**Mini LED toy quadcopter: product brief**

**Who and why**
- Children from 8 years and beginners who fly in the living room. They want a light show, flips and no damage to walls.
- We sell it under our own label and have it built under contract. Our service desk must be able to change a motor without soldering.

**What it must do**
- Hold its height by itself, and flip on command even when the cell has sagged.
- Show by coloured light which corner is which.
- Touch a flat wall without the blades touching it.
- Cut its motors when a rotor is blocked.

**Targets**
- 200,000 a year.
- At most 145 x 145 mm in plan, 40 mm high and 50 g ready to fly.
- Rating: 3.7 V, 10 W in hover, 6 minutes of flight.
- Radio range indoors: 25 m.
- Survives falls of 1 m onto a hard floor.

**Works with**
- Our 2.4 GHz handset.
- Our USB charging lead, which ends in a two-pole BT2.0 socket. The charger is in the lead.

**Rules**
- EN 71 and EN IEC 62115. The cell may be reached only with a tool, and no fastener may come loose when it is opened.

**Cost**
- 8 US dollars ex works for the aircraft, without handset and lead.

**Maker**
- A contract toy factory with a tool room, stamping, die cutting, plastics moulding and welding, printing, die casting, wire forming and electronics assembly. Its suppliers offer motors, gears, cells, circuit boards, connectors, magnets and fasteners.

# The design

**What has to be lifted**

My allowances are 14.5 g for the body mouldings, 3.2 g for the small ones with their screws, 10.8 g for motors, 0.7 g for propellers, 5 g for electronics and lights, and 7.5 g for the cell. That is 42 g. I aim for 38 g but size the lift at 42 g, so each rotor carries 10.5 g in hover. A flip needs a clear reserve above that.

The energy follows from the rating: 10 W for 0.1 h is 1.0 Wh. A fall of 1 m brings 0.042 x 9.81 x 1 = 0.41 J, which can land on one corner.

**Forty-millimetre propellers, driven directly**

At the 145 mm limit, four 55 mm propellers would fit. For the same thrust their torque grows with diameter, by 55/40, so the copper loss in the same motor grows 1.9 times. The cure is a larger motor or a gear stage, four times over. I take 40 mm propellers pressed straight onto the shafts.

Brushless motors would last longer, but each needs six transistors where a brushed one needs a single transistor. The cost aim decides for brushed coreless motors of 7 x 16 mm.

At 3.7 V the motor runs at 55,000 rpm unloaded and draws 3 A stalled. At just under 1.4 A it turns at 55,000 x (1 - 1.39/3), about 29,500 rpm. The propeller needs 0.8 mN m there, and the motor gives 1.2 mN m at its 2 A limit. I estimate 17 g of thrust a rotor, still to be tested: 68 g in all, or 1.6 times the weight. With the cell at 3.3 V I expect 1.4 times. The thrust of 0.17 N runs through the motor's own bushes into a 1 mm flange above the can.

**Rings that are bumper and lamp**

Each propeller sits in a ring of 45 mm bore and 55 mm outside. The tip has at least 2.5 mm to the bore, and a flat wall stops 7.5 mm short of it.

A solid ring, 5 mm wide and 7.7 mm high, would hold 6 cm³ and weigh 5.4 g. Four make 22 g, more than frame and shell together may weigh. An open channel is light but twists easily and leaves the lights bare. So the ring is a closed box with 0.7 mm walls, split at mid-height, with a flexible strip of three colour LEDs inside. White polypropylene lets the light through and bends in a fall where polystyrene would crack.

The shafts stand 67 mm apart across and 73 mm along. That leaves 12 mm between rings side by side and 18 mm between front and rear.

**Two big mouldings, no slides**

At this volume everything structural is injection moulded. The lower frame carries ring bottoms, spokes, motor sockets and belly; the upper shell carries canopy, arms and ring tops. Both part at the seam, 22.4 mm above the floor, and are shaped for straight-pull moulds, since slides add tool cost and cycle time.

Welding the seam would be cheap but would end motor service, and screws round the rings would cost assembly time. Instead each ring has a stepped joint against knocks, three pins for position and four hooks. The hooks catch about 0.25 mm behind beads, shallow enough to strip off the core. Each barb is moulded through a window in the ring's floor. Four 1.4 mm screws hold the middle.

**A motor that comes out from below**

The can is pushed up into its socket, where six ribs grip it with 0.1 mm of press over 2.8 mm. A cap snaps on below, stops the motor from backing out and forms the foot. Air passes between the ribs and leaves through holes in the cap.

Three spokes carry each socket. The inboard one is a channel, open below, so that it needs no core pulled lengthwise and the two motor leads can be pressed in. Three ribs on alternate walls keep them there. The motor's plug passes a 4 x 5.2 mm port in the arm.

**Cell, current and jams**

A 300 mAh pouch at 3.7 V holds 1.11 Wh. In hover each winding takes about 0.9 A at some 72 % duty: 4 x 0.9 x 0.72 = 2.6 A, or 3 A with lights. A 400 mAh cell would add about 2.5 g and a minute of flight, but would cut the lift at 3.3 V to about 1.3 times the weight. I keep the flips.

Full throttle takes 4 x 1.4 A plus 0.4 A, or 6 A. A 33 milliohm shunt under each motor's transistor lets the controller hold it to 2 A and stop all four after 0.3 s at that limit. Even then 4 x 2 + 0.48 = 8.5 A stays within the 9 A of cell and connector, and both bear at least 15 A for 10 s. The slide switch feeds only lights and logic, so a 0.5 A type will do for one colour a ring, at 0.2 A.

**Opening the belly for every charge**

The charging lead plugs onto the cell, so the cell must be reached each time. A lead hanging out of the belly would avoid a door, but would leave 14 mm of connector swinging below the aircraft in every flip. The connector lies instead in a well above the cell and comes out on a short pigtail. A saddle squeezes the pigtail against the board by 0.15 mm, to keep pulls off the solder. Whether it holds when the plug is pulled at every charge is to be tested; if it slips, it must squeeze harder.

The door has a tongue in front and one M1.6 screw behind. A nylon washer round the screw's neck keeps it in the door. The thread runs in a brass insert, because a thread cut in polypropylene would wear out. The door is ABS, which is stiffer and takes the foam pad's adhesive well.

**One board under the canopy**

A 0.8 mm FR4 board sits on four posts, two with pins and two with screws. It carries the inertial sensor, controller, radio and barometer. Propeller wash would disturb the barometer, so open-cell foam on a frame of foam tape covers it without touching its lid. The aerial is a bent copper wire of about 30 mm, a quarter wave at 2.4 GHz. Motors and lights plug in at the board's edges.

**Putting it together**

1. Finish and program the board. Set the door's insert in the frame.
2. Push in the motors, pass their plugs through the ports and press the leads into the spokes. Clip on the caps.
3. Stand the light strips in the rings, screw down the board and plug everything in. Test the directions.
4. Press on the shell and drive its four screws.
5. Press on the propellers. Clockwise ones carry a dot under each blade, and the arms that take them are dotted underneath too.
6. Plug in the cell, lay connector and cell in the belly, and close the door.

To change a motor, its propeller, its cap and the shell come off, the plug is pulled and the motor leaves from below.

**Check against the brief**

- Size: met without the rotor guards, at 122 x 128 x 36.2 mm against 145 x 145 x 40 mm.
- Mass: 38 to 42 g by estimate without the rotor guards, which may add 8 g at most, or about 5.5 g with the 400 mAh cell; to be checked with them.
- 3.7 V: met. 10 W in hover: missed, since 3 A x 3.7 V is 11 W. With one colour a ring, lights and logic take 0.2 A, but 2.8 A x 3.7 V is still 10.4 W, so I put the rating to the buyer.
- 6 minutes: missed. 0.3 Ah / 3 A gives 6 minutes only from a fully drained cell; I expect five to six. The 400 mAh cell needs a deeper belly and may reach six, to be tested with the rotor guards on, but at the expense of the flips, so this too is the buyer's choice.
- Height hold and flips: to be tested with the guards on, above all at 3.3 V.
- Corner colours: met in layout, as each ring has three LEDs on its own data line; evenness, and colour at 3.3 V, to be tested.
- Flat wall: met, with 7.5 mm.
- Blocked rotor: current limit and cut-off provided; to be tested, above all at low throttle, where a blocked motor may stay below 2 A and the threshold may have to be lower.
- Range of 25 m and falls of 1 m: to be tested.
- Handset and charging lead: radio link to be tested; the cell carries the BT2.0 plug.
- Cell behind a tool: met, by the door's screw. No loose fastener: met in layout, as the 1.6 mm thread can't slide through the washer's 1.2 mm bore; its hold after many openings is to be tested. EN 71 and EN IEC 62115 as a whole: missed as long as fingers can reach the blades; the rest is to be tested.
- Motor change without soldering: met, as each motor has a plug. How often the sixteen hooks can be reopened is to be tested.
- 200,000 a year: served by moulding and die cutting, but not shown; cavities and cycle times must be worked out, above all for 800,000 motor caps.
- Cost: not costed, which must be done against the 8 dollars before release. Brushed direct drives, slide-free moulds and shared motor caps serve it.

Weak spots: the rings are open above and below, and the blades stand about 1.6 mm above the ring's top edge, so a finger from above can reach them. That can hurt a child: before release each rotor needs a guard above and below that keeps small fingers off the blades, the upper one detachable so that propeller and motor can still be changed. The width of their openings and a fastening on the ring's rounded top are still to be designed, and mass, lift, power and flight time must be worked out again with the guards. At the full 8 g the lift at 3.3 V would fall to 1.4 x 42/50, or about 1.2 times the weight, even before the guards hinder the air. That is too little for the flips, so the guards must come out lighter or the motors stronger. The model doesn't have these guards yet, and its belly is still the one for the 300 mAh cell. Every charge needs a screwdriver. With all lights white the switch carries 0.48 A of its 0.5 A, so the controller must dim white or the switch must be stronger. At full throttle each winding turns 1.4² x 1.23 ohm = 2.4 W into heat, so motor temperature and life need a test.

design.py (build123d, millimetres) builds the pieces and their assembly, and ends with product, the parts list, where each made piece names the folder of its shop programs. Its other words: bodies: what moves as one, the first standing still; joins: how the copies of a body hold; joints: a tree, each at 0 in the pose drawn; holds_by: the pair that keeps a setting, or hand, or load; flexible: thin and springy; stops: copies that meet at the end of a range; cables: drawn only; order: each copy with the way it comes from, and how far; show: about six seconds of the product at work; yearly: how many are made in a year; spec: the ratings, loads, sizes and flows of such a product; drives: what moves each axis; balances: it walks, flies, swims or balances. Part 1 of 2:

FILE: design.py
"""Mini LED toy quadcopter: four ducted direct drives in a two-part moulded body. The nose points to -y."""

import functools
import math

from build123d import *


# Rotor pattern: front right, front left, rear left, rear right
ROTOR_X, ROTOR_Y = 33.5, 36.5
CORNERS = [(-1, -1), (1, -1), (1, 1), (-1, 1)]
ROTORS = ["front right", "front left", "rear left", "rear right"]
BLADE_ANGLES = [-4, -9, 38, 80]

# Body: the two halves meet at the seam
SEAM, WALL, DRAFT, SHUT_OFF = 22.4, 0.7, 1, 3  # faces that steel closes on lean by the last angle
RING_OUT, RING_IN, RING_DRAFT = 27.5, 22.5, 4
RING_UP, RING_DOWN = 4.1, 3.6
EDGE_UP, EDGE_DOWN, EDGE_IN = 3.7, 3.3, 0.9
WAIST, WAIST_ANGLE, NECK_R = 15, 12, 7.5
CROWN, CROWN_KNEE, CROWN_END = 2.2, 33, 44  # the arms rise toward the canopy
UNDERSIDE = SEAM - RING_DOWN
FLOOR = UNDERSIDE + WALL

# Canopy and keel: y, half width, height above the seam, depth below it
HULL_ROWS = [
    (-38, 0.8, 1.2, 0.7), (-37.4, 2.7, 3.9, 2.1), (-36, 4.5, 6.3, 3), (-33, 6.6, 8.5, 3.3), (-28, 8.5, 10.5, 3.3),
    (-21, 10.1, 12.3, 3.3), (-13, 11, 13.3, 3.3), (-4, 11.3, 13.5, 3.3), (6, 11.1, 12.6, 3.3), (15, 10.4, 10.8, 3.3),
    (23, 9.3, 8.6, 3.3), (29, 7.9, 7.1, 3.3), (33.5, 5.5, 5.4, 3), (35.4, 3, 3.2, 2.1), (36, 0.8, 1, 0.7),
]
CANOPY_FULLNESS, KEEL_FULLNESS, HULL_WALL = 2.2, 3, 0.8
ARCH_X, ARCH_W, ARCH_H, ARCH_L, ARCH_SLOPE, ARCH_ENDS = 7.7, 4.4, 1.6, 8, 11, (-31.8, 30)  # light passes from ring to canopy
BLEND_ENDS, BLEND_W, BLEND_SUNK = (-28, 26), 2.4, 0.06  # between canopy and arms
RELIEF = 0.25  # spine, eyes, flank panels and tail ovals stand so proud; outlines in plan, left side
SPINE = [(0, -35), (2.4, -33.4), (3.6, -28), (4.2, -16), (4, 2), (3, 15), (0, 20)]
EYE = [(3.3, -33.7), (5.1, -33.1), (6.4, -29.8), (4.6, -30.6)]
FLANK = [(5.8, -22), (8.1, -20.2), (9.5, -4), (8.5, 15), (6, 9), (5.7, -4)]
TAIL_OVAL_AT, TAIL_OVAL, TAIL_OVAL_ANGLE = (5, 26.5), (3.4, 1.2), 108

# Belly
BELLY_W, BELLY_FRONT, BELLY_REAR, BELLY_BOTTOM, BELLY_R = 25, -25.5, 25, 9.9, 3
CHIN_TOP, CHIN_END, CHIN_R, BELLY_EDGE = 14, -21, 3, 0.9
LEDGE_END = -19.6  # the door's tongue lies on this ledge

# Pods and spokes; angles count from the inboard spoke
POD_D, POD_TOP, POD_JOINT, POD_EDGE, FLANGE_T, SHAFT_HOLE = 9.6, 22.4, 13.6, 0.8, 1, 2.4
SPOKES, BARBS = (0, 120, 240), (60, 180, 300)
SPOKE_T, SPOKE_AT_POD, SPOKE_AT_RING, SPOKE_GAP = 0.9, 18.6, 23.3, 0.2
WAY_W, WAY_TOP = 1.2, 21.8  # the inboard spoke is a wire way, open below from end to end
GRIP_RS, GRIP_D, GRIP_OUT = (9.5, 14, 18.5), 1.4, 0.3  # the leads weave past ribs on alternate walls, which keep them in
PORT_AT, PORT_SIZE, PORT_LEAD_IN = (15, 17.4), (4, 5.2), 20  # a motor's plug passes the arm's floor
WINDOW_W, WINDOW_R, WINDOW_SILL = 2, 3, 18.9
BARB_W, BARB_OUT, BARB_TOP, BARB_H = 1.8, 0.7, 17.4, 2.2
LOOP_LEG, LOOP_BAR, LOOP_T, LOOP_ROOT, LOOP_PLAY, CATCH_PLAY = 1, 1.1, 0.7, 11.8, 0.02, 0.15
LOOP_TOP = BARB_TOP + CATCH_PLAY + LOOP_BAR
CHEEK_Y, CHEEK_T, CHEEK_OUT, CHEEK_TOP = 2.7, 0.8, 5.3, 19.3  # a rib on each side of a loop
CAP_BOTTOM, CAP_EDGE, FOOT_D, FOOT_EDGE = 1.6, 1, 4.8, 0.9
DUCT_AT, DUCT_D, DUCT_TOP = 3.3, 2.6, 16.4  # the leads climb between can and cap
KEY_W, KEY_H = 1, 1  # the cap's key enters the wire way, so that it goes on one way only
OUTLET_D, OUTLET_R = 1, 3.1  # the propeller's wash cools the can and leaves by the cap's floor

# Coreless motor 716
CAN_D, CAN_L, CAN_WALL, SHAFT_D, SHAFT_OUT = 7, 16, 0.3, 0.8, 7
SEAT_RIBS, SEAT_RIB_W, SEAT_L, SEAT_PRESS, SEAT_GAP = (35, 85, 155, 205, 275, 325), 0.7, 2.8, 0.1, 0.1
GUIDE_H, END_PLAY = 2.5, 0.15
MAGNET_D, MAGNET_L, COIL_D, COIL_T, END_CAP_L = 5, 10.5, 6.1, 0.4, 2.4
CAN_TOP = POD_TOP - FLANGE_T
CAN_BOTTOM = CAN_TOP - CAN_L

# Propeller: radius, chord, blade angle and thickness
BLADE_ROWS = [(0.9, 3.4, 40, 1), (3, 4.9, 35, 0.9), (6, 6.4, 29, 0.8), (10, 7.5, 24, 0.8), (14, 7.4, 20, 0.8),
              (17, 6.2, 18, 0.8), (19, 3.8, 17, 0.8), (20, 1.2, 17, 0.7)]
CAMBER, BLADE_FULLNESS, BLADE_Z = 0.035, 2.5, 26.4
HUB_D, HUB_NECK_D, HUB_BOTTOM, HUB_TOP, HUB_BAND, HUB_BORE = 3.8, 3, 23.1, 29.1, 2.9, 0.75
DOT_D, DOT_H, DOT_STATION, DOT_AT = 1.4, 0.25, 4, (15.3, 10.5)  # a dot under each clockwise blade, and under the arms that take them

# Fastenings
SCREW_D, SCREW_L, SCREW_HEAD_D, SCREW_HEAD_H = 1.4, 4, 2.7, 1.16
PILOT_D, CLEAR_D, RECESS_D, BOSS_D, SEAT_T = 1.1, 1.6, 3.3, 2.9, 0.8
SHELL_SCREWS = [(x * 19.5, y * 13) for x, y in CORNERS]

# Ring seam: a step on both walls takes knocks, pins locate the halves and hooks keep them shut
STEP_ARCS, STEP_H, SKIRT_T, LIP_T, STEP_PLAY = [(62, 129), (141, 219), (231, 298)], 0.55, 0.38, 0.4, 0.05  # the gaps leave the full wall at the gates
PIN_ANGLES, PIN_R, PIN_D, PIN_L, PIN_PRESS, PIN_SOCKET_W, PIN_LEAD_IN = (120, 180, 240), 24.15, 1.3, 2.4, 0.1, 2.4, 0.25
HOOK_ANGLES, HOOK_R, HOOK_TIP, HOOK_W, HOOK_TOP = (90, 155, 205, 270), 24.3, 23.3, 2.4, 24.9
BEAD_R, BEAD_W, BEAD_Z, BEAD_SLOPE = 23.54, 4, 23.6, 25

# Light strip, 4 mm wide, standing on edge in the ring
STRIP_R, STRIP_Z, STRIP_T, STRIP_W, STRIP_ARC, STRIP_PLAY = 25.35, 20.1, 0.3, 4, 224, 0.25
LED_ANGLES, LED_W, LED_H = (80, 180, 280), 2, 0.85
STRIP_RIBS, STOP_H = (73, 135, 225, 287), 0.8

# Flight board
BOARD_Z, BOARD_T = 23, 0.8
BOARD_TOP = BOARD_Z + BOARD_T
BOARD_OUTLINE = [(5.3, -31.5), (7.3, -25.5), (11, -22), (11, 22.5), (5, 25.5), (5, 31.5)]  # left side
BOARD_SCREWS, BOARD_PINS, BOARD_PIN_D, BOARD_PIN_HOLE = [(-1, -17.3), (-3.5, 22.5)], [(9, 0), (-9, 0)], 1.3, 1.5
SOCKET_X, MOTOR_SOCKET_Y, LIGHT_SOCKET_Y = 6.4, 12.2, 6
PITCH, LEAD_HOLE, SOCKET_BACK, SOCKET_FRONT, SOCKET_H, SOCKET_SIDE = 1.25, 0.5, 1.05, 4.45, 3.5, 1.5  # Molex PicoBlade 53048
SOCKET_WALL, PLUG_IN, PLUG_OUT, PLUG_PRESS = 0.45, 3.2, 0.9, 0.02
SWITCH_AT, SWITCH_SIZE, SWITCH_PITCH, SWITCH_HOLE, SWITCH_TRAVEL, KNOB_W, KNOB_L = (0, 29), (8.5, 3.7, 3.5), 2.54, 0.8, 2, 1.5, 3  # SS-12D00G3
BARO_AT, FOAM_W, FOAM_T, FOAM_R = (0, -8.2), 8, 3, 0.5
TAPE_W, TAPE_WINDOW, TAPE_T = 10, 4, 1.5
AERIAL_AT, AERIAL_D, AERIAL_HOLE = (3.2, -29.8), 0.5, 0.7
AERIAL_TAIL, AERIAL_RISE, AERIAL_RUN, AERIAL_BEND = 1.5, 5.5, 25, 1.5

# Cell 652030, at its greatest length with the protection board, and its door
CELL_SIZE, CELL_PLAY, CELL_SEAT = (20, 33, 6.5), 0.2, 33.6
RIB_T, RIB_RAMP, RIB_TIP, SIDE_RIB_YS, SIDE_RIB_H = 0.95, 1.4, 12, (-10, 0, 10), 2
END_RIBS = [(-2.5, -1), (7.5, -1), (-6.6, 1), (6.6, 1)]  # x, and the end of the cell
PAD_SIZE, PAD_T, PAD_R = (14, 22), 2, 1  # squeezed to 1.4
DOOR_T, DOOR_GAP, DOOR_SCREW, DOOR_CUP_H, DOOR_RECESS, TONGUE_W, TONGUE_L, TONGUE_T = 1, 0.1, (0, 20), 4.5, 3, 10, 1.2, 0.9
DOOR_RIB, DOOR_RIB_Y = (1, 36, 1.7), 1
DOOR_TOP = BELLY_BOTTOM + DOOR_T
VENT_XS, VENT_Y, VENT_SIZE = (-8, -5.5, 5.5, 8), 19.5, (5, 1.2)

# Captive door screw: its neck slides 3.2 in a retaining washer, and its thread leaves the brass insert after 3
CAPTIVE_D, CAPTIVE_L, CAPTIVE_THREAD, CAPTIVE_NECK, CAPTIVE_PITCH, CAPTIVE_CLEAR = 1.6, 7, 2.4, 1.1, 0.35, 1.9
WASHER_D, WASHER_BORE, WASHER_T, WASHER_SUNK, WASHER_PRESS = 3, 1.2, 0.4, 0.1, 0.05
INSERT_D, INSERT_L, INSERT_TOP, DOOR_POST_D = 2.6, 3, 19.9, 5

# Cell connector, BT2.0 with its housings simplified. It lies in a well over the cell and lifts out of the bay on the board's 24 mm pigtail
POWER_AT, POWER_PITCH, POWER_W, POWER_T = (3, -9.5), 2, 5.6, 3.6
POWER_SOCKET_L, POWER_PLUG_IN, POWER_PLUG_OUT = 8, 4, 6
WELL_PLAY, WELL_WALL_H, WELL_SLOT_W, WELL_FLARE = 0.2, 2, 4, 1.5
SADDLE_Y, SADDLE_SQUEEZE, PIGTAIL_Y, PIGTAIL_PITCH, PIGTAIL_HOLE = 17.4, 0.15, 22.5, 2.4, 1.3

# Leads over their insulation: motors AWG 26, lights AWG 32, cell and pigtail AWG 22 in silicone
MOTOR_LEAD_D, LIGHT_LEAD_D, POWER_LEAD_D = 0.8, 0.5, 1.6

BASE = (Align.CENTER, Align.CENTER, Align.MIN)
HANG = (Align.CENTER, Align.CENTER, Align.MAX)
PODS = [Location((x * ROTOR_X, y * ROTOR_Y), math.degrees(math.atan2(-y, -x))) for x, y in CORNERS]  # +x points inboard
MOTOR_SOCKETS = [Location((x * SOCKET_X, y * MOTOR_SOCKET_Y), 90 - 90 * x) for x, y in CORNERS]
LIGHT_SOCKETS = [Location((x * SOCKET_X, y * LIGHT_SOCKET_Y), 90 - 90 * x) for x, y in CORNERS]


def sin(angle):
    return math.sin(math.radians(angle))


def cos(angle):
    return math.cos(math.radians(angle))


def tan(angle):
    return math.tan(math.radians(angle))


def polar(r, angle, z=0):
    return Vector(r * cos(angle), r * sin(angle), z)


def around(angles):
    return Locations(*[Rot(0, 0, a) for a in angles])


def row(count, pitch):
    return [(k - (count - 1) / 2) * pitch for k in range(count)]


def level(z):
    return Plane.XY.offset(z)


def turned(points):
    """A solid of revolution about z through (radius, z) corners."""
    with BuildPart() as part:
        with BuildSketch(Plane.XZ):
            Polygon(*points, align=None)
        revolve(axis=Axis.Z)
    return part.part


def prism(plane, points, half):
    """An outline on a plane, extruded to both sides."""
    with BuildPart() as part:
        with BuildSketch(plane):
            Polygon(*points, align=None)
        extrude(amount=half, both=True)
    return part.part


def fin(x0, x1, width, z0, z1, draft=DRAFT):
    """A radial blade from x0 to x1, width thick at z0 and thinning toward z1."""
    slim = width / 2 - abs(z1 - z0) * tan(draft)
    return prism(Plane.YZ.offset((x0 + x1) / 2), [(-width / 2, z0), (width / 2, z0), (slim, z1), (-slim, z1)], (x1 - x0) / 2)


def post(d, z0, z1):
    """A round post, d across at its tip z0 and thickening toward its root z1."""
    return turned([(0, z0), (d / 2, z0), (d / 2 + abs(z1 - z0) * tan(DRAFT), z1), (0, z1)])


def pilot(grip, depth):
    """The hole for a tapping screw, from z = 0 up: a lead-in, the length that grips, and a tapered end that cores the boss."""
    r = PILOT_D / 2
    return turned([(0, 0), (CLEAR_D / 2, 0), (r, 0.3), (r, grip), (r - 0.1, depth), (0, depth)])


# ---------------------------------------------------------------- the skin

def plan(inset):
    """The outline at the seam: four rings, two waists, and two necks that the canopy covers."""
    rotor = Vector(ROTOR_X, ROTOR_Y)
    waist_r = (ROTOR_Y * cos(WAIST_ANGLE) + (WAIST - ROTOR_X) * sin(WAIST_ANGLE) - RING_OUT) / (1 - sin(WAIST_ANGLE))
    neck = Vector(0, ROTOR_Y - math.sqrt((RING_OUT + NECK_R) ** 2 - ROTOR_X**2))
    a = Vector(WAIST + waist_r, 0) + polar(waist_r + inset, 90 + WAIST_ANGLE)
    b = rotor + polar(RING_OUT - inset, WAIST_ANGLE - 90)
    tip = rotor + polar(RING_OUT - inset, 45)
    c = rotor + (neck - rotor).normalized() * (RING_OUT - inset)
    with BuildSketch() as outline:
        with BuildLine():
            for x, y in CORNERS:
                Line((x * a.X, y * a.Y), (x * b.X, y * b.Y))
                ThreePointArc(*[(x * p.X, y * p.Y) for p in (b, tip, c)])
            for s in (1, -1):
                ThreePointArc((s * a.X, a.Y), (s * (WAIST - inset), 0), (s * a.X, -a.Y))
                ThreePointArc((c.X, s * c.Y), (0, s * (neck.Y - NECK_R - inset)), (-c.X, s * c.Y))
        make_face()
    return outline.sketch


@functools.cache
def deck(side, inset):
    """Rings and arms above (1) or below (-1) the seam, inset from the outside; they reach 1 past the seam."""
    high, edge = (RING_UP, EDGE_UP) if side > 0 else (RING_DOWN, EDGE_DOWN)
    high -= inset
    top, bore = SEAM + high, RING_IN + inset
    duct = turned([(0, SEAM - 2 * side), (bore - 2 * tan(RING_DRAFT), SEAM - 2 * side),
                   (bore + 10 * tan(RING_DRAFT), SEAM + 10 * side), (0, SEAM + 10 * side)])
    with BuildPart() as part:
        extrude(level(SEAM - side) * plan(inset), amount=1 + high + (2 * CROWN if side > 0 else 0), dir=(0, 0, side))
        if side > 0:
            with BuildSketch(Plane.XZ):
                with BuildLine():
                    knee = (CROWN_KNEE, top + CROWN * (1 - CROWN_KNEE / CROWN_END))
                    TangentArc((0, top + CROWN), knee, tangent=(1, 0))
                    TangentArc((CROWN_END, top), knee, tangent=(-1, 0))
                    Polyline((CROWN_END, top), (90, top), (90, 0), (0, 0), (0, top + CROWN))
                make_face()
            revolve(axis=Axis.Z, mode=Mode.INTERSECT)
        crest = lambda faces: [e for f in faces for e in f.edges() if min(side * (v.Z - SEAM) for v in e.vertices()) > 1]
        fillet(crest(f for f in part.faces() if abs(f.normal_at().Z) < 0.001), edge - inset)
        with Locations(*PODS):
            add(duct, mode=Mode.SUBTRACT)
        fillet(crest(part.faces().filter_by(GeomType.CONE)), EDGE_IN - inset)
    return part.part


@functools.cache
def hull(side, inset):
    """The canopy (1) or keel (-1), lofted through arches that reach a little past the seam."""
    column, power = (2, CANOPY_FULLNESS) if side > 0 else (3, KEEL_FULLNESS)
    guide = Edge.make_spline([Vector(r[1], r[0], r[column]) for r in HULL_ROWS])
    middle, half = (HULL_ROWS[-1][0] + HULL_ROWS[0][0]) / 2, (HULL_ROWS[-1][0] - HULL_ROWS[0][0]) / 2
    wide, high = max(r[1] for r in HULL_ROWS), max(r[column] for r in HULL_ROWS)
    sections = []
    for k in range(41):
        p = guide @ (k / 40)
        w, y, h = p.X * (1 - inset / wide), middle + (p.Y - middle) * (1 - inset / half), p.Z * (1 - inset / high)
        arch = []
        for a in range(-10, 191, 10):
            reach = (abs(cos(a)) ** power + max(sin(a), 0) ** power) ** (-1 / power)
            arch.append(Vector(w * reach * cos(a) * (1 - 0.03 * sin(a)), y, SEAM + side * h * reach * sin(a)))
        sections.append(Wire([Edge.make_spline(arch, parameters=list(range(len(arch)))), Edge.make_line(arch[-1], arch[0])]))
    return Solid.make_loft(sections)


def room(side, share=1):
    """The hollow of a body half; with share under 1, a surface within its wall."""
    return deck(side, WALL * share) + hull(side, HULL_WALL * share)


def arches(grow=0):
    """Openings where a ring's wall would graze the inside of the canopy."""
    top, openings = SEAM + ARCH_H + grow, []
    for x, y in CORNERS:
        end = ARCH_ENDS[y > 0] + y * grow
        outline = [(end - y * ARCH_L, SEAM - 1), (end + y * 0.1, SEAM - 1), (end, top), (end - y * ARCH_L, top + ARCH_L * tan(ARCH_SLOPE))]
        openings.append(prism(Plane.YZ.offset(x * ARCH_X), outline, ARCH_W / 2))
    return openings


def blend():
    """The hollow that leads the canopy's left flank into the arms; it runs out toward nose and tail."""
    deck_z = lambda x, y: deck(1, 0).find_intersection_points(Axis((x, y, 2 * SEAM), (0, 0, -1)))[0][0].Z
    flank_x = lambda y, z: hull(1, 0).find_intersection_points(Axis((RING_OUT, y, z), (-1, 0, 0)))[0][0].X
    sections = []
    for angle in range(0, 181, 6):
        y, width = BLEND_ENDS[0] + (BLEND_ENDS[1] - BLEND_ENDS[0]) * angle / 180, BLEND_W * (0.25 + 0.75 * sin(angle))
        x = flank_x(y, SEAM + RING_UP)
        for _ in range(6):  # down into the crease
            z = deck_z(x, y)
            x = (x + flank_x(y, z)) / 2
        high = Vector(flank_x(y, z + 0.7 * width) - BLEND_SUNK, y, z + 0.7 * width - BLEND_SUNK)
        low, under = Vector(x + width, y, deck_z(x + width, y) - BLEND_SUNK), Vector(x - 1, y, z - 2)
        sections.append(Wire([Edge.make_bezier(high, Vector(x, y, z), low), Edge.make_line(low, under), Edge.make_line(under, high)]))
    return Solid.make_loft(sections)


def relief():
    """The raised spine, eyes, flank panels and tail ovals of the canopy."""
    with BuildPart() as part:
        with BuildSketch(level(SEAM + RING_UP)):
            with BuildLine():
                Spline(*SPINE, tangents=[(1, 0), (-1, 0)], tangent_scalars=[1.2, 1.2])
                Line(SPINE[-1], SPINE[0])
            make_face()
            with BuildLine():
                Polyline(FLANK[-1], *FLANK[:2])
                ThreePointArc(*FLANK[1:4])
                Polyline(*FLANK[3:])
            make_face()
            Polygon(*EYE, align=None)
            with Locations(TAIL_OVAL_AT):
                Ellipse(*TAIL_OVAL, rotation=TAIL_OVAL_ANGLE)
            mirror(about=Plane.YZ)
        extrude(amount=20)
        add(hull(1, -RELIEF), mode=Mode.INTERSECT)
    return part.part


# ---------------------------------------------------------------- the ring seam

def seam_lips(grow=0):
    """The lips that stand on both walls of a lower ring; grown by their play, the rebates in the upper ring."""
    top, lead_in, stand_off = SEAM + STEP_H + grow, 0 if grow else 0.15, SKIRT_T + STEP_PLAY - grow
    with BuildPart() as lips:
        for start, end in STEP_ARCS:
            with BuildSketch(Plane.XZ.rotated((0, 0, start - 10 * grow))):
                for face, way, root in ((RING_IN + stand_off, 1, 2.5), (RING_OUT - stand_off, -1, 1.4)):
                    back = face + way * (LIP_T + 3 * grow)
                    corners = [(face - way * root * tan(DRAFT), SEAM - root), (face + way * (top - 0.25 - SEAM) * tan(DRAFT), top - 0.25), (face + way * (lead_in + (top - SEAM) * tan(DRAFT)), top), (back, top), (back + way * 0.02, SEAM - root)]
                    Polygon(*corners[::-way], align=None)
            revolve(axis=Axis.Z, revolution_arc=end - start + 20 * grow)
    return lips.part


def pin_socket():
    """A hexagonal hole with a round lead-in, from z = 0 down; its corners take what the pin displaces."""
    flats = (PIN_D - PIN_PRESS) / 2
    with BuildPart() as hole:
        with BuildSketch():
            RegularPolygon(flats, 6, major_radius=False, rotation=30)
        extrude(amount=-PIN_L - 0.3)
        Cone(flats - 0.05, flats + PIN_LEAD_IN - 0.05, PIN_LEAD_IN + 0.1, align=HANG)
    return hole.part


def bead_top(r):
    """The height of the flank on which a hook bears."""
    return BEAD_Z + (BEAD_R - r) * tan(BEAD_SLOPE)


def bead():
    """A hook's catch on the upper ring's inner wall; the wall springs over the core as it is ejected."""
    root, low = RING_IN + WALL / 2, SEAM + STEP_H + 2 * STEP_PLAY
    ring = turned([(root, low), (HOOK_TIP, low), (BEAD_R - 0.02, BEAD_Z - 0.15), (BEAD_R, BEAD_Z), (root, bead_top(root))])
    return ring & fin(0, RING_OUT, BEAD_W, HOOK_TOP, SEAM, 10)


def hook_window():
    """The opening under a hook's barb, through which it is moulded."""
    under, low = lambda r: bead_top(r) + STEP_PLAY, UNDERSIDE - 0.5
    ring = turned([(HOOK_TIP - 0.13, low), (HOOK_R + 0.1, low), (HOOK_R + 0.02, under(BEAD_R)), (BEAD_R, under(BEAD_R)),
                   (HOOK_TIP - 0.02, under(HOOK_TIP - 0.02)), (HOOK_TIP - 0.07, SEAM + STEP_H)])
    return ring & fin(0, RING_OUT, HOOK_W + 0.1 + 2 * (bead_top(HOOK_TIP) - low) * tan(SHUT_OFF), low - 0.1, HOOK_TOP, SHUT_OFF)


def hook():
    """A spring stem on the lower ring's floor, and its barb with a lead-in."""
    root, nose = FLOOR - 0.3, bead_top(HOOK_TIP)
    stem = turned([(HOOK_R - 0.08, root), (HOOK_R + WALL + 0.1, root), (HOOK_R + WALL, HOOK_TOP), (HOOK_R, HOOK_TOP)])
    barb = turned([(HOOK_TIP, nose), (BEAD_R, BEAD_Z), (HOOK_R + WALL / 2, BEAD_Z), (HOOK_R + WALL / 2, HOOK_TOP - 0.05), (HOOK_R, HOOK_TOP - 0.05), (HOOK_TIP + 0.02, nose + 0.25)])
    return (stem & fin(0, RING_OUT, HOOK_W + 1.3, root - 0.1, HOOK_TOP + 0.1, SHUT_OFF)) + (barb & fin(0, RING_OUT, HOOK_W, BEAD_Z - 0.1, HOOK_TOP))


# ---------------------------------------------------------------- moulded pieces

def make_upper_shell():
    """Canopy, arms and ring tops in one translucent moulding."""
    sky = SEAM + RING_UP + 2 * CROWN
    strip_top = STRIP_Z + STRIP_W + STRIP_PLAY
    # a cross rib carries each pin and keeps the light strip down
    rib = prism(Plane.XZ, [(RING_IN, SEAM - 2), (PIN_R, SEAM - 2), (PIN_R, strip_top), (RING_OUT, strip_top), (RING_OUT, sky), (RING_IN, sky)], WALL)
    rib &= fin(0, RING_OUT + 1, WALL + 0.2, sky + 0.1, SEAM - 2.1, 0.7)
    stem, boss, hole = post(PIN_D + 0.05, SEAM - 2, sky), post(BOSS_D, SEAM - 2, sky), pilot(SCREW_L - SEAT_T, SCREW_L + 0.7)
    with BuildPart() as pin:  # it crushes the six flats of its socket
        with BuildSketch(level(SEAM)):
            Circle(PIN_D / 2)
        extrude(amount=-PIN_L)
        chamfer(pin.edges().group_by(Axis.Z)[0], PIN_LEAD_IN)
    with BuildPart() as hollow:
        add(room(1))
        add(arches())
        with Locations(*PODS), around(PIN_ANGLES):
            add([rib, Pos(PIN_R, 0) * stem], mode=Mode.SUBTRACT)
        with Locations(*SHELL_SCREWS):
            add(boss, mode=Mode.SUBTRACT)
    flank = blend()
    outside, rebates, catch = [deck(1, 0), hull(1, 0), flank, mirror(flank, Plane.YZ), relief()], seam_lips(STEP_PLAY), bead()
    with BuildPart() as shell:
        for body in outside:
            add(body)
        add(hollow.part, mode=Mode.SUBTRACT)
        split(bisect_by=level(SEAM))
        with Locations(*PODS):
            add(rebates, mode=Mode.SUBTRACT)
            with around(HOOK_ANGLES):
                add(catch)
            with around(PIN_ANGLES), Locations((PIN_R, 0)):
                add(pin.part)
        with Locations(level(SEAM)), Locations(*SHELL_SCREWS):
            add(hole, mode=Mode.SUBTRACT)
    return shell.part


def spoke_top(r):
    return SPOKE_AT_POD + (SPOKE_AT_RING - SPOKE_AT_POD) * (r - POD_D / 2) / (RING_IN - SPOKE_GAP - POD_D / 2)


def spider():
    """A motor socket with its three spokes, and three barbs between their cheeks, still solid."""
    r, end, root = POD_D / 2, RING_IN - SPOKE_GAP, RING_IN + WALL
    web = prism(Plane.XZ, [(r - 1, POD_JOINT + 0.1), (r + 1, POD_JOINT + 0.1), (root, UNDERSIDE + 0.5), (root - 0.1, SEAM - 0.1),
                           (end, SEAM - 0.1), (end, SPOKE_AT_RING), (r - 1, spoke_top(r - 1))], r)
    blades = [Rot(0, 0, a) * (web & fin(0, RING_OUT, SPOKE_T + 0.1 if a else WAY_W + 2 * WALL + 0.2, SPOKE_AT_RING + 0.1, POD_JOINT, 0.6)) for a in SPOKES]
    ramp = prism(Plane.XZ, [(r - 0.4, BARB_TOP - BARB_H), (r + BARB_OUT - 0.05, BARB_TOP - 0.3), (r + BARB_OUT, BARB_TOP), (r - 0.4, BARB_TOP)], BARB_W)
    barb = ramp & fin(0, POD_D, BARB_W, BARB_TOP + 0.1, POD_JOINT, 2 * DRAFT)
    low, half = POD_JOINT + 0.2, CHEEK_T / 2
    cheek = prism(Plane.XZ, [(r - 1.5, low), (CHEEK_OUT - 0.6, low), (CHEEK_OUT - 0.05, low + 1), (CHEEK_OUT, BARB_TOP), (CHEEK_OUT - 0.05, CHEEK_TOP - 0.5), (CHEEK_OUT - 0.5, CHEEK_TOP), (r - 1.5, CHEEK_TOP)], CHEEK_T)
    cheek &= prism(Plane.YZ, [(0.05 - half, POD_JOINT), (half - 0.05, POD_JOINT), (half, BARB_TOP), (half - 0.05, POD_TOP), (0.05 - half, POD_TOP), (-half, BARB_TOP)], POD_D)
    with BuildPart() as part:
        with BuildSketch(Plane.XZ) as profile:
            Polygon((0, POD_JOINT), (r - (BARB_TOP - POD_JOINT) * tan(DRAFT), POD_JOINT), (r, BARB_TOP),
                    (r - (POD_TOP - BARB_TOP) * tan(DRAFT), POD_TOP), (0, POD_TOP), align=None)
            fillet(profile.vertices().group_by(Axis.Y)[-1].sort_by(Axis.X)[-1], POD_EDGE)
        revolve(axis=Axis.Z)
        add(blades)
        with around(BARBS):
            add(barb)
            with Locations((0, CHEEK_Y), (0, -CHEEK_Y)):
                add(cheek)
    return part.part


def grip_side(k):
    return (-1) ** k


def pod_hollows():
    """The motor seat, whose six crush ribs grip the can and let air past it, the duct beside it, and the wire way."""
    crest, seat = (CAN_D - SEAT_PRESS) / 2, CAN_D / 2 + SEAT_GAP
    mouth, low = seat + (CAN_TOP - POD_JOINT) * tan(DRAFT), POD_JOINT - 1
    rib = prism(Plane.XZ, [(crest, POD_TOP), (crest, CAN_TOP - SEAT_L), (mouth, CAN_TOP - SEAT_L - 1.2), (mouth, POD_TOP)], SEAT_RIB_W / 2)
    bore = turned([(0, low), (mouth + 0.25, low), (mouth + 0.25, POD_JOINT), (mouth, POD_JOINT + 0.6), (seat, CAN_TOP), (0, CAN_TOP)])
    bore -= [Rot(0, 0, a) * rib for a in SEAT_RIBS]
    duct = Pos(DUCT_AT, 0) * post(DUCT_D - 0.1, DUCT_TOP, low)
    knee = 2 + (WAY_TOP + WALL - spoke_top(2)) / (spoke_top(1) - spoke_top(0))
    wall = lambda z: RING_IN + WALL + 0.02 + (SEAM - z) * tan(RING_DRAFT)
    way = prism(Plane.XZ, [(2, 0), (wall(FLOOR) + 1, 0), (wall(FLOOR) + 1, FLOOR + 0.3), (wall(FLOOR + 0.3), FLOOR + 0.3), (wall(WAY_TOP), WAY_TOP), (knee, WAY_TOP), (2, spoke_top(2) - WALL)], WAY_W)
    way &= fin(2.5, RING_OUT, WAY_W + 0.15, low, SPOKE_AT_RING + 1, 0.6)
    for k, r in enumerate(GRIP_RS):  # each rib rises out of the wall from the open edge
        top, edge = spoke_top(r), spoke_top(r) - (SPOKE_AT_POD - POD_JOINT)
        grip = turned([(0, edge), (GRIP_D / 2 - GRIP_OUT, edge), (GRIP_D / 2, edge + 2), (GRIP_D / 2 + 0.03, top), (0, top)])
        way -= Pos(r, grip_side(k) * (WAY_W / 2 + GRIP_D / 2 - GRIP_OUT)) * grip
    return [bore, duct, way]


def belly(inset, top):
    """The cell box with its sloping chin, inset from the outside."""
    front, bottom = BELLY_FRONT + inset, BELLY_BOTTOM + inset
    shift = inset * tan(math.degrees(math.atan2(CHIN_TOP - BELLY_BOTTOM, CHIN_END - BELLY_FRONT)) / 2)
    slope = (CHIN_TOP - BELLY_BOTTOM) / (CHIN_END - BELLY_FRONT)
    with BuildPart() as part:
        with BuildSketch(level(SEAM)):
            with Locations((0, (BELLY_FRONT + BELLY_REAR) / 2)):
                RectangleRounded(BELLY_W - 2 * inset, BELLY_REAR - BELLY_FRONT - 2 * inset, BELLY_R - inset)
        extrude(amount=-SEAM, taper=DRAFT)
        with BuildSketch(Plane.YZ) as side:
            Polygon((front - 2, top), (front - 2, bottom + slope * (CHIN_END + shift - front + 2)), (CHIN_END + shift, bottom),
                    (BELLY_REAR + 2, bottom), (BELLY_REAR + 2, top), align=None)
            fillet(side.vertices().group_by(Axis.Y)[0].sort_by(Axis.X)[0], CHIN_R - inset)
        extrude(amount=BELLY_W, both=True, mode=Mode.INTERSECT)
        under = [e for f in part.faces() if f.normal_at().Z < -0.5 for e in f.edges()]
        fillet([e for e in under if under.count(e) == 1], BELLY_EDGE - inset)
    return part.part


def bay_front():
    """The leaning plane between chin and cell bay; its normal points to the nose."""
    return Plane((0, LEDGE_END, BELLY_BOTTOM + WALL), x_dir=(1, 0, 0), z_dir=(0, -cos(SHUT_OFF), sin(SHUT_OFF)))


def chin_pocket(inset=WALL):
    """The inside of the chin, open toward the top."""
    return split(belly(inset, SEAM), bay_front())


def bay():
    """The cell bay, open toward the door; its walls thin toward their rim."""
    lean = 2 * (SEAM - UNDERSIDE) * tan(DRAFT)
    inset = WALL + 2 * (SEAM - DOOR_TOP) * tan(DRAFT) - lean / 2
    front = LEDGE_END - 4
    with BuildPart() as part:
        with BuildSketch(level(UNDERSIDE)):
            with Locations((0, (front + BELLY_REAR - inset) / 2)):
                RectangleRounded(BELLY_W - 2 * inset, BELLY_REAR - inset - front, BELLY_R - inset)
        extrude(amount=DOOR_TOP - UNDERSIDE - 0.1, taper=-DRAFT)
        split(bisect_by=bay_front(), keep=Keep.BOTTOM)
    return part.part


def cell_ribs():
    """Ribs round the cell, each with a ramp that leads it to its seat."""
    root, side, end = UNDERSIDE + 0.3, CELL_SIZE[0] / 2 + CELL_PLAY, CELL_SEAT / 2
    wall, knee = BELLY_W / 2 - WALL, UNDERSIDE - SIDE_RIB_H
    beside = prism(Plane.XZ, [(side, root), (side + 0.04, knee), (wall, knee - 2.5), (wall, root)], RIB_T) & fin(0, BELLY_W, RIB_T, root + 0.1, RIB_TIP)
    behind = prism(Plane.XZ, [(end, root), (end + 0.05, RIB_TIP + 2), (end + RIB_RAMP, RIB_TIP), (end + RIB_RAMP + 0.5, RIB_TIP), (end + RIB_RAMP + 0.6, root)], RIB_T)
    behind &= fin(0, CELL_SEAT, RIB_T, root + 0.1, RIB_TIP - 0.1)
    return [Location((0, y), turn) * beside for y in SIDE_RIB_YS for turn in (0, 180)] + [Location((x, 0), 90 * y) * behind for x, y in END_RIBS]


def door_post_bore():
    """From below, a funnel that leads the screw in, whose rim shuts the washer in; from above, the insert's seat, whose shoulder takes the screw's pull."""
    low, seat, clear, mouth = BELLY_BOTTOM + DOOR_CUP_H, INSERT_TOP - INSERT_L, CAPTIVE_CLEAR / 2, WASHER_D / 2 - 0.2
    return turned([(0, low), (mouth, low), (mouth - 0.05, low + 0.8), (clear, seat - 0.8), (clear, seat),
                   (INSERT_D / 2, seat), (INSERT_D / 2, INSERT_TOP - 0.3), (INSERT_D / 2 + 0.2, INSERT_TOP + 0.1), (0, INSERT_TOP + 0.1)])


def saddle():
    """Squeezes the pigtail against the board, so that no pull reaches its solder joints."""
    inner, outer, seat, top = WELL_SLOT_W / 2 - 0.1, WELL_SLOT_W / 2 + WALL, BOARD_Z - POWER_LEAD_D + SADDLE_SQUEEZE, BOARD_Z - 0.2
    outline = [(-outer, FLOOR - 0.3), (outer, FLOOR - 0.3), (outer - 0.06, top), (inner + 0.2, top), (inner, seat), (-inner, seat), (-inner - 0.2, top), (0.06 - outer, top)]
    return prism(Plane.XZ, outline, RIB_T) & fin(-POWER_W, POWER_W, RIB_T, FLOOR - 0.4, BOARD_Z)


def ring_fittings():
    """Pin sockets, and the ribs and stops that hold a light strip."""
    back = STRIP_R + STRIP_T + 0.1
    rest = prism(Plane.XZ, [(RING_IN, UNDERSIDE), (RING_OUT, UNDERSIDE), (RING_OUT, SEAM - 0.3), (back + 0.5, SEAM - 0.3), (back, SEAM - 1.1), (back - 0.02, STRIP_Z), (RING_IN, STRIP_Z)], WALL / 2)
    with BuildPart() as part:
        with BuildSketch(level(UNDERSIDE)), around(PIN_ANGLES), Locations((PIN_R - 1.5, 0)):
            SlotCenterToCenter(3, PIN_SOCKET_W)
        extrude(amount=RING_DOWN + 2, taper=0.7)
        with around(STRIP_RIBS):
            add(rest)
        with Locations(level(UNDERSIDE)), around([180 + s * (STRIP_ARC / 2 + 1.2) for s in (1, -1)]), Locations((RING_IN, 0)):
            Box(RING_OUT - RING_IN, WALL, STRIP_Z + STOP_H - UNDERSIDE, align=(Align.MIN, Align.CENTER, Align.MIN))
    return part.part


def make_lower_frame():
    """Ring bottoms, spokes, motor sockets, keel and belly in one moulding."""
    fittings, cup = ring_fittings(), post(RECESS_D + 2 * WALL, SEAM + 2, UNDERSIDE)
    with BuildPart() as hollow:
        add(room(-1))
        with Locations(*PODS):
            add(fittings, mode=Mode.SUBTRACT)
        with Locations(*SHELL_SCREWS):
            add(cup, mode=Mode.SUBTRACT)
    outside = [deck(-1, 0), hull(-1, 0), belly(0, SEAM - 0.5)]
    socket, hollows = spider(), pod_hollows()
    lips, ring_hook, under_hook, for_pin = seam_lips(), hook(), hook_window(), pin_socket()
    window = fin(WINDOW_R, POD_D / 2 + 0.3, WINDOW_W, POD_TOP + 1, WINDOW_SILL)
    chin, cell_bay = chin_pocket(), bay()
    board_post = post(BOSS_D, BOARD_Z, FLOOR - 0.3)
    door_post, door_hole = post(DOOR_POST_D, BELLY_BOTTOM + DOOR_CUP_H, UNDERSIDE + 0.3), door_post_bore()
    ribs, lead_grip = cell_ribs(), saddle()
    well_w, well_l = POWER_W + 2 * WELL_PLAY, POWER_PLUG_OUT + POWER_SOCKET_L + 2 * WELL_PLAY
    well_y = POWER_AT[1] + (POWER_SOCKET_L - POWER_PLUG_OUT) / 2
    well_wall = Rot(0, 0, 90) * fin(-well_l / 2, well_l / 2, RIB_T, FLOOR - 0.3, FLOOR + WELL_WALL_H)
    with BuildPart() as frame:
        for body in outside:
            add(body)
        add(hollow.part, mode=Mode.SUBTRACT)
        split(bisect_by=level(SEAM), keep=Keep.BOTTOM)
        # cell bay, with a rebate for the door and ribs round the cell
        add([chin, cell_bay], mode=Mode.SUBTRACT)
        with Locations((0, LEDGE_END, DOOR_TOP)):
            Box(2 * BELLY_W, BELLY_REAR - BELLY_FRONT, 2, align=(Align.CENTER, Align.MIN, Align.MAX), mode=Mode.SUBTRACT)
        add(ribs)
        with Locations(DOOR_SCREW):
            add(door_post)
            add(door_hole, mode=Mode.SUBTRACT)
        # a well for the cell's connector, open toward the bay along all of its leads
        with Locations((POWER_AT[0], well_y)), GridLocations(well_w + RIB_T - 0.1, 1, 2, 1):
            add(well_wall)
        with BuildSketch(level(UNDERSIDE - 0.1)):
            with Locations((POWER_AT[0], well_y)):
                Rectangle(well_w, well_l)
            with Locations((POWER_AT[0], LEDGE_END)):
                Rectangle(WELL_SLOT_W, SADDLE_Y - RIB_T - LEDGE_END, align=(Align.CENTER, Align.MIN))
                Trapezoid(WELL_SLOT_W + 2 * WELL_FLARE, WELL_FLARE + 0.1, 45, align=(Align.CENTER, Align.MIN))
        extrude(amount=WALL + WELL_WALL_H + 0.2, mode=Mode.SUBTRACT)
        with Locations((POWER_AT[0], SADDLE_Y)):
            add(lead_grip)
        # motor sockets on their spokes, and the ring seam
        with Locations(*PODS):
            add(socket)
            add(lips)
            add(hollows, mode=Mode.SUBTRACT)
            with around(HOOK_ANGLES):
                add(ring_hook)
                add(under_hook, mode=Mode.SUBTRACT)
            with around(SPOKES):
                add(window, mode=Mode.SUBTRACT)
            with Locations(level(POD_TOP)):
                Hole(SHAFT_HOLE / 2, 2 * FLANGE_T)
            with Locations(level(SEAM)), around(PIN_ANGLES), Locations((PIN_R, 0)):
                add(for_pin, mode=Mode.SUBTRACT)
        # posts and pins for the board
        with Locations(*BOARD_SCREWS, *BOARD_PINS):
            add(board_post)
        with Locations(level(BOARD_Z)), Locations(*BOARD_SCREWS):
            Cylinder(PILOT_D / 2, SCREW_L - BOARD_T + 0.5, align=HANG, mode=Mode.SUBTRACT)
            Cone(PILOT_D / 2, CLEAR_D / 2, 0.3, align=HANG, mode=Mode.SUBTRACT)
        with Locations(level(BOARD_Z)), Locations(*BOARD_PINS):
            Cylinder(BOARD_PIN_D / 2, BOARD_T, align=BASE)
            with Locations((0, 0, BOARD_T)):
                Cone(BOARD_PIN_D / 2, BOARD_PIN_D / 2 - 0.25, 0.4, align=BASE)
        with Locations(level(BOARD_Z - WALL)), Locations(*BOARD_PINS):
            Cone(0.8, 0.7, BOARD_Z - UNDERSIDE, align=HANG, mode=Mode.SUBTRACT)
        # recesses for the shell screws, and openings for the switch and the motors' plugs
        with Locations(level(SEAM - SEAT_T)), Locations(*SHELL_SCREWS):
            Cylinder(RECESS_D / 2, RING_DOWN, align=HANG, mode=Mode.SUBTRACT)
            Hole(CLEAR_D / 2, 2 * SEAT_T)
        with BuildSketch(level(UNDERSIDE - 0.1)):
            with Locations(SWITCH_AT):
                RectangleRounded(SWITCH_SIZE[0] + 0.7, SWITCH_SIZE[1] + 0.7, 0.3)
        extrude(amount=3, mode=Mode.SUBTRACT)
        with BuildSketch(level(FLOOR + 0.05)), Locations(*[(x * PORT_AT[0], y * PORT_AT[1]) for x, y in CORNERS]):
            RectangleRounded(*PORT_SIZE, 0.5)
        extrude(amount=-WALL - 0.1, taper=-PORT_LEAD_IN, mode=Mode.SUBTRACT)
        with Locations(level(UNDERSIDE + 0.1)), Locations(*[(x * DOT_AT[0], y * DOT_AT[1]) for x, y in CORNERS[1::2]]):
            Cone(DOT_D / 2 - 0.1, DOT_D / 2, DOT_H + 0.1, align=HANG)
    return frame.part


def loop_face(z):
    """How far the inner face of a cap's loop stands from the axis at height z."""
    return POD_D / 2 + LOOP_PLAY + (z - POD_JOINT) * tan(SHUT_OFF)


def cap_body(inset, top):
    """The cup of a motor cap with its wire duct and foot, inset from the outside."""
    r, floor = POD_D / 2 - inset, CAP_BOTTOM + inset
    lean = lambda z: (POD_JOINT - z) * tan(0.6)
    foot = FOOT_D / 2 - inset
    with BuildPart() as part:
        with BuildSketch(Plane.XZ) as profile:
            Polygon((0, inset), (foot - 0.3, inset), (foot, floor), (r - lean(floor), floor), (r - lean(top), top), (0, top), align=None)
            fillet(profile.vertices().group_by(Axis.Y)[1].sort_by(Axis.X)[-1], CAP_EDGE - inset)
            fillet(profile.vertices().group_by(Axis.Y)[0].sort_by(Axis.X)[-1], FOOT_EDGE - inset)
        revolve(axis=Axis.Z)
        duct = DUCT_D / 2 + WALL - inset
        with Locations((DUCT_AT, 0, top)):
            Cone(duct - (top - floor - 1) * tan(0.6), duct, top - floor - 1, align=HANG)
    return part.part


def make_motor_cap():
    """Cup and foot under a motor; three loops hook over the socket's barbs."""
    top, slot = LOOP_TOP, BARB_W / 2 + 0.2
    out, lean = slot + LOOP_LEG, (top - LOOP_ROOT) * tan(0.6)
    front = prism(Plane.YZ, [(-out + lean, LOOP_ROOT), (-slot - lean, LOOP_ROOT), (-slot, top - LOOP_BAR), (slot, top - LOOP_BAR),
                             (slot + lean, LOOP_ROOT), (out - lean, LOOP_ROOT), (out, top), (-out, top)], POD_D)
    side = prism(Plane.XZ, [(POD_D / 2 - WALL, LOOP_ROOT), (loop_face(LOOP_ROOT + 1) + LOOP_T, LOOP_ROOT + 1), (loop_face(top) + LOOP_T, top),
                            (loop_face(top), top), (loop_face(POD_JOINT), POD_JOINT), (POD_D / 2 - WALL, POD_JOINT)], POD_D)
    can, wall, foot, stop, tip = CAN_D / 2, POD_D / 2 - 0.5, CAP_BOTTOM + 0.5, CAN_BOTTOM - END_PLAY, CAN_BOTTOM + GUIDE_H
    step = prism(Plane.XZ, [(can - 0.9, foot), (wall, foot), (wall, tip), (can + 0.35, tip), (can + 0.04, tip - 0.9), (can + 0.02, stop), (can - 0.9, stop)], WALL)
    loop, rest = front & side, step & fin(0, POD_D, WALL + 0.25, CAP_BOTTOM, tip + 0.1)
    cup, hollow = cap_body(0, POD_JOINT), cap_body(WALL, POD_JOINT + 1)
    key = fin(DUCT_AT + DUCT_D / 2 + 0.02, DUCT_AT + DUCT_D / 2 + WALL - 0.08, KEY_W, POD_JOINT - 0.1, POD_JOINT + KEY_H, 8)
    with BuildPart() as cap:
        add(cup)
        with around(BARBS):
            add(loop)
        add(hollow, mode=Mode.SUBTRACT)
        add(key)
        with around(BARBS):  # three stepped ribs centre the motor's lower end and keep it from backing out
            add(rest)
        with Locations(level(CAP_BOTTOM + WALL / 2)), around(SPOKES), Locations((OUTLET_R, 0)):
            Cylinder(OUTLET_D / 2, 2 * WALL, mode=Mode.SUBTRACT)
    return cap.part


def blade_stations():
    """Radius, chord, angle and thickness at even steps along the blade's edge."""
    edge = Edge.make_spline([Vector(r, chord / 2) for r, chord, _, _ in BLADE_ROWS])
    rest = Edge.make_spline([Vector(r, angle / 10, thick) for r, _, angle, thick in BLADE_ROWS])
    fine = [rest @ (k / 400) for k in range(401)]
    for p in (edge @ (k / 16) for k in range(17)):
        q = min(fine, key=lambda v: abs(v.X - p.X))
        yield p.X, 2 * p.Y, 10 * q.Y, q.Z


def on_blade(r, angle, along, up):
    return Vector(r, along * cos(angle) - up * sin(angle), along * sin(angle) + up * cos(angle))


def make_propeller_ccw():
    """Two cambered blades on a domed hub; the origin lies in the blades' plane."""
    sections = []
    for r, chord, angle, thick in blade_stations():
        full = lambda a: math.tanh(BLADE_FULLNESS * sin(a)) / math.tanh(BLADE_FULLNESS)
        points = [on_blade(r, angle, chord / 2 * cos(a), CAMBER * chord * sin(a) ** 2 + thick / 2 * full(a)) for a in range(-90, 270, 12)]
        sections.append(Wire([Edge.make_spline(points, periodic=True, parameters=list(range(len(points) + 1)))]))
    blade = Solid.make_loft(sections)
    bottom, top, seat = HUB_BOTTOM - BLADE_Z, HUB_TOP - BLADE_Z, CAN_TOP + SHAFT_OUT - BLADE_Z
    with BuildPart() as propeller:
        with BuildSketch(Plane.XZ) as profile:
            Polygon((0, bottom), (HUB_NECK_D / 2, bottom), (HUB_D / 2, -HUB_BAND / 2), (HUB_D / 2, top), (0, top), align=None)
            fillet(profile.vertices().group_by(Axis.Y)[-1].sort_by(Axis.X)[-1], top - HUB_BAND / 2)
        revolve(axis=Axis.Z)
        with around((0, 180)):
            add(blade)
        with BuildSketch(level(bottom)):  # six flats grip the shaft, and the corners take what they give
            RegularPolygon(HUB_BORE / 2, 6, major_radius=False)
        extrude(amount=seat - bottom, mode=Mode.SUBTRACT)
        with Locations((0, 0, bottom)):
            Cone(HUB_BORE / 2 + 0.3, HUB_BORE / 2, 0.4, align=BASE, mode=Mode.SUBTRACT)
    return propeller.part


def make_propeller_cw():
    """The mirror image, told by a dot under each blade."""
    ccw = make_propeller_ccw()
    r, chord, angle, thick = list(blade_stations())[DOT_STATION]
    dot = on_blade(r, angle, 0, CAMBER * chord - thick / 2)
    with BuildPart() as propeller:
        add(mirror(ccw, Plane.XZ, mode=Mode.PRIVATE))
        with around((0, 180)), Locations(Location((dot.X, -dot.Y, dot.Z), (-angle, 0, 0))), Locations((0, 0, -DOT_H)):
            Cone(DOT_D / 2 - DOT_H - 0.1, DOT_D / 2 + 0.1, DOT_H + 0.15, align=BASE)
    return propeller.part


def make_battery_door():
    """Lid of the cell bay: a tongue at the front, a screw cup and vents at the rear."""
    shrink = (SEAM - DOOR_TOP) * tan(DRAFT)
    front, rear, width = LEDGE_END + DOOR_GAP, BELLY_REAR - shrink, BELLY_W - 2 * shrink
    ledge = WALL + DOOR_GAP
    tongue = prism(Plane.YZ, [(front - TONGUE_L + 0.4, ledge), (front - TONGUE_L, ledge + 0.2), (front - TONGUE_L, ledge + TONGUE_T),
                              (front + 0.7, ledge + TONGUE_T), (front + 1.3, ledge)], TONGUE_W / 2)
    with BuildPart() as door:
        with BuildSketch() as outline:
            with Locations((0, (front + rear) / 2)):
                Rectangle(width, rear - front)
            fillet(outline.vertices().group_by(Axis.Y)[-1], BELLY_R - shrink)
        extrude(amount=DOOR_T)
        fillet(door.edges().group_by(Axis.Z)[0].filter_by(lambda e: e.center().Y > front + 1), DOOR_T / 2)
        add(tongue)
        with Locations((0, DOOR_RIB_Y, DOOR_T)), around((0, 180)), Locations((width / 2 - WALL - 0.2, 0)):  # ribs stiffen it and guide it between the bay's walls
            Box(*DOOR_RIB, align=(Align.MAX, Align.CENTER, Align.MIN))
        with Locations(DOOR_SCREW):
            Cone(RECESS_D / 2 + DOOR_T, RECESS_D / 2 + DOOR_T - DOOR_CUP_H * tan(DRAFT), DOOR_CUP_H, align=BASE)
            Cylinder(RECESS_D / 2, DOOR_RECESS, align=BASE, mode=Mode.SUBTRACT)
            with Locations((0, 0, DOOR_CUP_H)):
                CounterBoreHole(CAPTIVE_CLEAR / 2, (WASHER_D - WASHER_PRESS) / 2, WASHER_T + WASHER_SUNK)
        with BuildSketch(), Locations(*[(x, VENT_Y) for x in VENT_XS]):
            SlotOverall(*VENT_SIZE, rotation=90)
        extrude(amount=DOOR_T, mode=Mode.SUBTRACT)
    return door.part


# ---------------------------------------------------------------- board, aerial and foams

def board_corners():
    return BOARD_OUTLINE + [(-x, y) for x, y in reversed(BOARD_OUTLINE)]


def make_flight_board():
    with BuildPart() as board:
        with BuildSketch():
            Polygon(*board_corners(), align=None)
        extrude(amount=BOARD_T)
        with Locations(*BOARD_SCREWS):
            Hole(CLEAR_D / 2)
        with Locations(*BOARD_PINS):
            Hole(BOARD_PIN_HOLE / 2)
        for places, poles in ((MOTOR_SOCKETS, 2), (LIGHT_SOCKETS, 3)):
            with Locations(*places), GridLocations(1, PITCH, 1, poles):
                Hole(LEAD_HOLE / 2)
        with Locations((POWER_AT[0], PIGTAIL_Y)), GridLocations(PIGTAIL_PITCH, 1, 2, 1):
            Hole(PIGTAIL_HOLE / 2)
        with Locations(SWITCH_AT), GridLocations(SWITCH_PITCH, 1, 3, 1):
            Hole(SWITCH_HOLE / 2)
        with Locations(AERIAL_AT):
            Hole(AERIAL_HOLE / 2)
    return board.part


def make_aerial():
    """A quarter wave for 2.4 GHz; it rises from the board and runs back under the canopy."""
    with BuildPart() as aerial:
        with BuildLine() as path:
            FilletPolyline((0, 0, -AERIAL_TAIL), (0, 0, AERIAL_RISE), (0, AERIAL_RUN, AERIAL_RISE), radius=AERIAL_BEND)
        with BuildSketch(level(-AERIAL_TAIL)):
            Circle(AERIAL_D / 2)
        sweep(path=path.line)
    return aerial.part

def make_barometer_tape():
    """A frame of double-sided foam tape round the pressure sensor, 0.5 higher than its lid."""
    with BuildPart() as tape:
        with BuildSketch():
            RectangleRounded(TAPE_W, TAPE_W, FOAM_R)
            RectangleRounded(TAPE_WINDOW, TAPE_WINDOW, FOAM_R, mode=Mode.SUBTRACT)
        extrude(amount=TAPE_T)
    return tape.part


def make_barometer_foam():
    """Dry open-cell foam, stuck by its rim on the tape frame: the sensor breathes through it, out of draught and light."""
    with BuildPart() as foam:
        with BuildSketch():
            RectangleRounded(FOAM_W, FOAM_W, FOAM_R)
        extrude(amount=FOAM_T)
    return foam.part


def make_cell_pad():
    """Presses the cell against the roof of its bay."""
    with BuildPart() as pad:
        with BuildSketch():
            RectangleRounded(*PAD_SIZE, PAD_R)
        extrude(amount=PAD_T)
    return pad.part


# ---------------------------------------------------------------- bought parts

def make_motor_can():
    """Can, front bush, magnet and brush cap; the origin is the front face."""
    r, bush, cap = CAN_D / 2, SHAFT_D / 2 + 0.02, END_CAP_L - CAN_L
    return turned([(bush, 0), (r - 0.3, 0), (r, -0.3), (r, -CAN_L), (0, -CAN_L), (0, cap - 1.2), (1, cap - 1.2), (1, cap), (r - CAN_WALL, cap), (r - CAN_WALL, -CAN_WALL),
                   (1.2, -CAN_WALL), (1.2, -1.2), (MAGNET_D / 2, -1.2), (MAGNET_D / 2, -1.2 - MAGNET_L), (bush, -1.2 - MAGNET_L), (bush, -MAGNET_L),
                   (0.7, -MAGNET_L), (0.7, -1.5), (bush, -1.5)])


def make_motor_rotor():
    """Shaft, cup winding and commutator."""
    r, coil, disc = SHAFT_D / 2, COIL_D / 2, -1.3 - MAGNET_L
    tail = END_CAP_L - CAN_L - 1.15
    return turned([(0, SHAFT_OUT), (r - 0.1, SHAFT_OUT), (r, SHAFT_OUT - 0.1), (r, disc), (1, disc), (1, disc - 0.3), (coil - COIL_T, disc - 0.3), (coil - COIL_T, -1.5), (coil, -1.5),
                   (coil, disc - 1.2), (0.6, disc - 1.2), (0.6, tail), (0, tail)])


def make_light_strip():
    """Three addressable LEDs on flat tape, bent round the ring as it is laid in; the same strip suits all four rings."""
    with BuildPart() as strip:
        with BuildSketch(Plane.XZ.rotated((0, 0, 180 - STRIP_ARC / 2))), Locations((STRIP_R, 0)):
            Rectangle(STRIP_T, STRIP_W, align=Align.MIN)
        revolve(axis=Axis.Z, revolution_arc=STRIP_ARC)
        with around(LED_ANGLES), Locations((STRIP_R + STRIP_T / 2, 0, STRIP_W / 2)):
            Box(LED_H + STRIP_T / 2, LED_W, LED_W, align=(Align.MIN, Align.CENTER, Align.CENTER))
    return strip.part


def plug_section(poles, grow):
    """The keyed nose of a 1.25 mm plug, seen from the socket's mouth."""
    half, high = (poles - 1) * PITCH / 2 + SOCKET_SIDE - SOCKET_WALL + grow, SOCKET_H / 2 - SOCKET_WALL + grow
    return [(y, z + SOCKET_H / 2) for y, z in [(-half, -high), (half, -high), (half, high - 0.6), (half - 0.6, high), (0.6 - half, high), (-half, high - 0.6)]]


def make_socket(poles):
    """Side-entry socket; the origin lies on the board between its legs, the mouth faces +x."""
    mouth = prism(Plane.YZ.offset(SOCKET_FRONT), plug_section(poles, 0), PLUG_IN)
    with BuildPart() as socket:
        with Locations((-SOCKET_BACK, 0)):
            Box(SOCKET_BACK + SOCKET_FRONT, (poles - 1) * PITCH + 2 * SOCKET_SIDE, SOCKET_H, align=(Align.MIN, Align.CENTER, Align.MIN))
        add(mouth, mode=Mode.SUBTRACT)
        with GridLocations(1, PITCH, 1, poles):
            Cylinder(LEAD_HOLE / 2 - 0.05, BOARD_T + 1, align=HANG)
    return socket.part


def make_plug(poles):
    nose = prism(Plane.YZ.offset(SOCKET_FRONT - PLUG_IN / 2), plug_section(poles, PLUG_PRESS), PLUG_IN / 2)
    with BuildPart() as plug:
        add(nose)
        with Locations((SOCKET_FRONT, 0, SOCKET_H / 2)):
            Box(PLUG_OUT, (poles - 1) * PITCH + 2 * SOCKET_SIDE, SOCKET_H - 0.4, align=(Align.MIN, Align.CENTER, Align.CENTER))
    return plug.part


def power_section(grow):
    """The keyed nose of the cell's plug."""
    x, z = POWER_W / 2 - SOCKET_WALL + grow, POWER_T / 2 - SOCKET_WALL + grow
    return [(-x, -z), (x, -z), (x, z - 0.7), (x - 0.7, z), (0.7 - x, z), (-x, z - 0.7)]


def make_cell_socket():
    """Hangs on the board's pigtail; the origin lies in its mouth, which faces -y."""
    mouth = prism(Plane.XZ, power_section(0), POWER_PLUG_IN)
    with BuildPart() as socket:
        Box(POWER_W, POWER_SOCKET_L, POWER_T, align=(Align.CENTER, Align.MIN, Align.CENTER))
        add(mouth, mode=Mode.SUBTRACT)
    return socket.part


def make_cell_plug():
    """Hangs on the cell's leads; it is gripped by the part that stands out of the socket."""
    nose = prism(Plane.XZ.offset(-POWER_PLUG_IN / 2), power_section(PLUG_PRESS), POWER_PLUG_IN / 2)
    with BuildPart() as plug:
        add(nose)
        Box(POWER_W, POWER_PLUG_OUT, POWER_T, align=(Align.CENTER, Align.MAX, Align.CENTER))
    return plug.part


def make_switch_body():
    """Hangs under the board, its knob down."""
    with BuildPart() as body:
        Box(*SWITCH_SIZE, align=HANG)
        with Locations((0, 0, -SWITCH_SIZE[2] / 2)):
            Box(3 * KNOB_W + SWITCH_TRAVEL, KNOB_W + 0.8, SWITCH_SIZE[2] / 2 + 0.1, mode=Mode.SUBTRACT)
            Box(KNOB_W + SWITCH_TRAVEL + 0.2, KNOB_W + 0.1, SWITCH_SIZE[2], align=HANG, mode=Mode.SUBTRACT)
        with GridLocations(SWITCH_PITCH, 1, 3, 1):
            Cylinder(SWITCH_HOLE / 2 - 0.05, BOARD_T + 0.6, align=BASE)
    return body.part


def make_switch_knob():
    with BuildPart() as knob:
        with Locations((0, 0, -SWITCH_SIZE[2] / 2)):
            Box(3 * KNOB_W, KNOB_W + 0.7, SWITCH_SIZE[2] / 2)
            Box(KNOB_W, KNOB_W, SWITCH_SIZE[2] / 2 + KNOB_L, align=HANG)
    return knob.part


def make_cell():
    with BuildPart() as cell:
        Box(*CELL_SIZE, align=HANG)
        fillet(cell.edges().filter_by(Axis.Y), 1.5)
    return cell.part
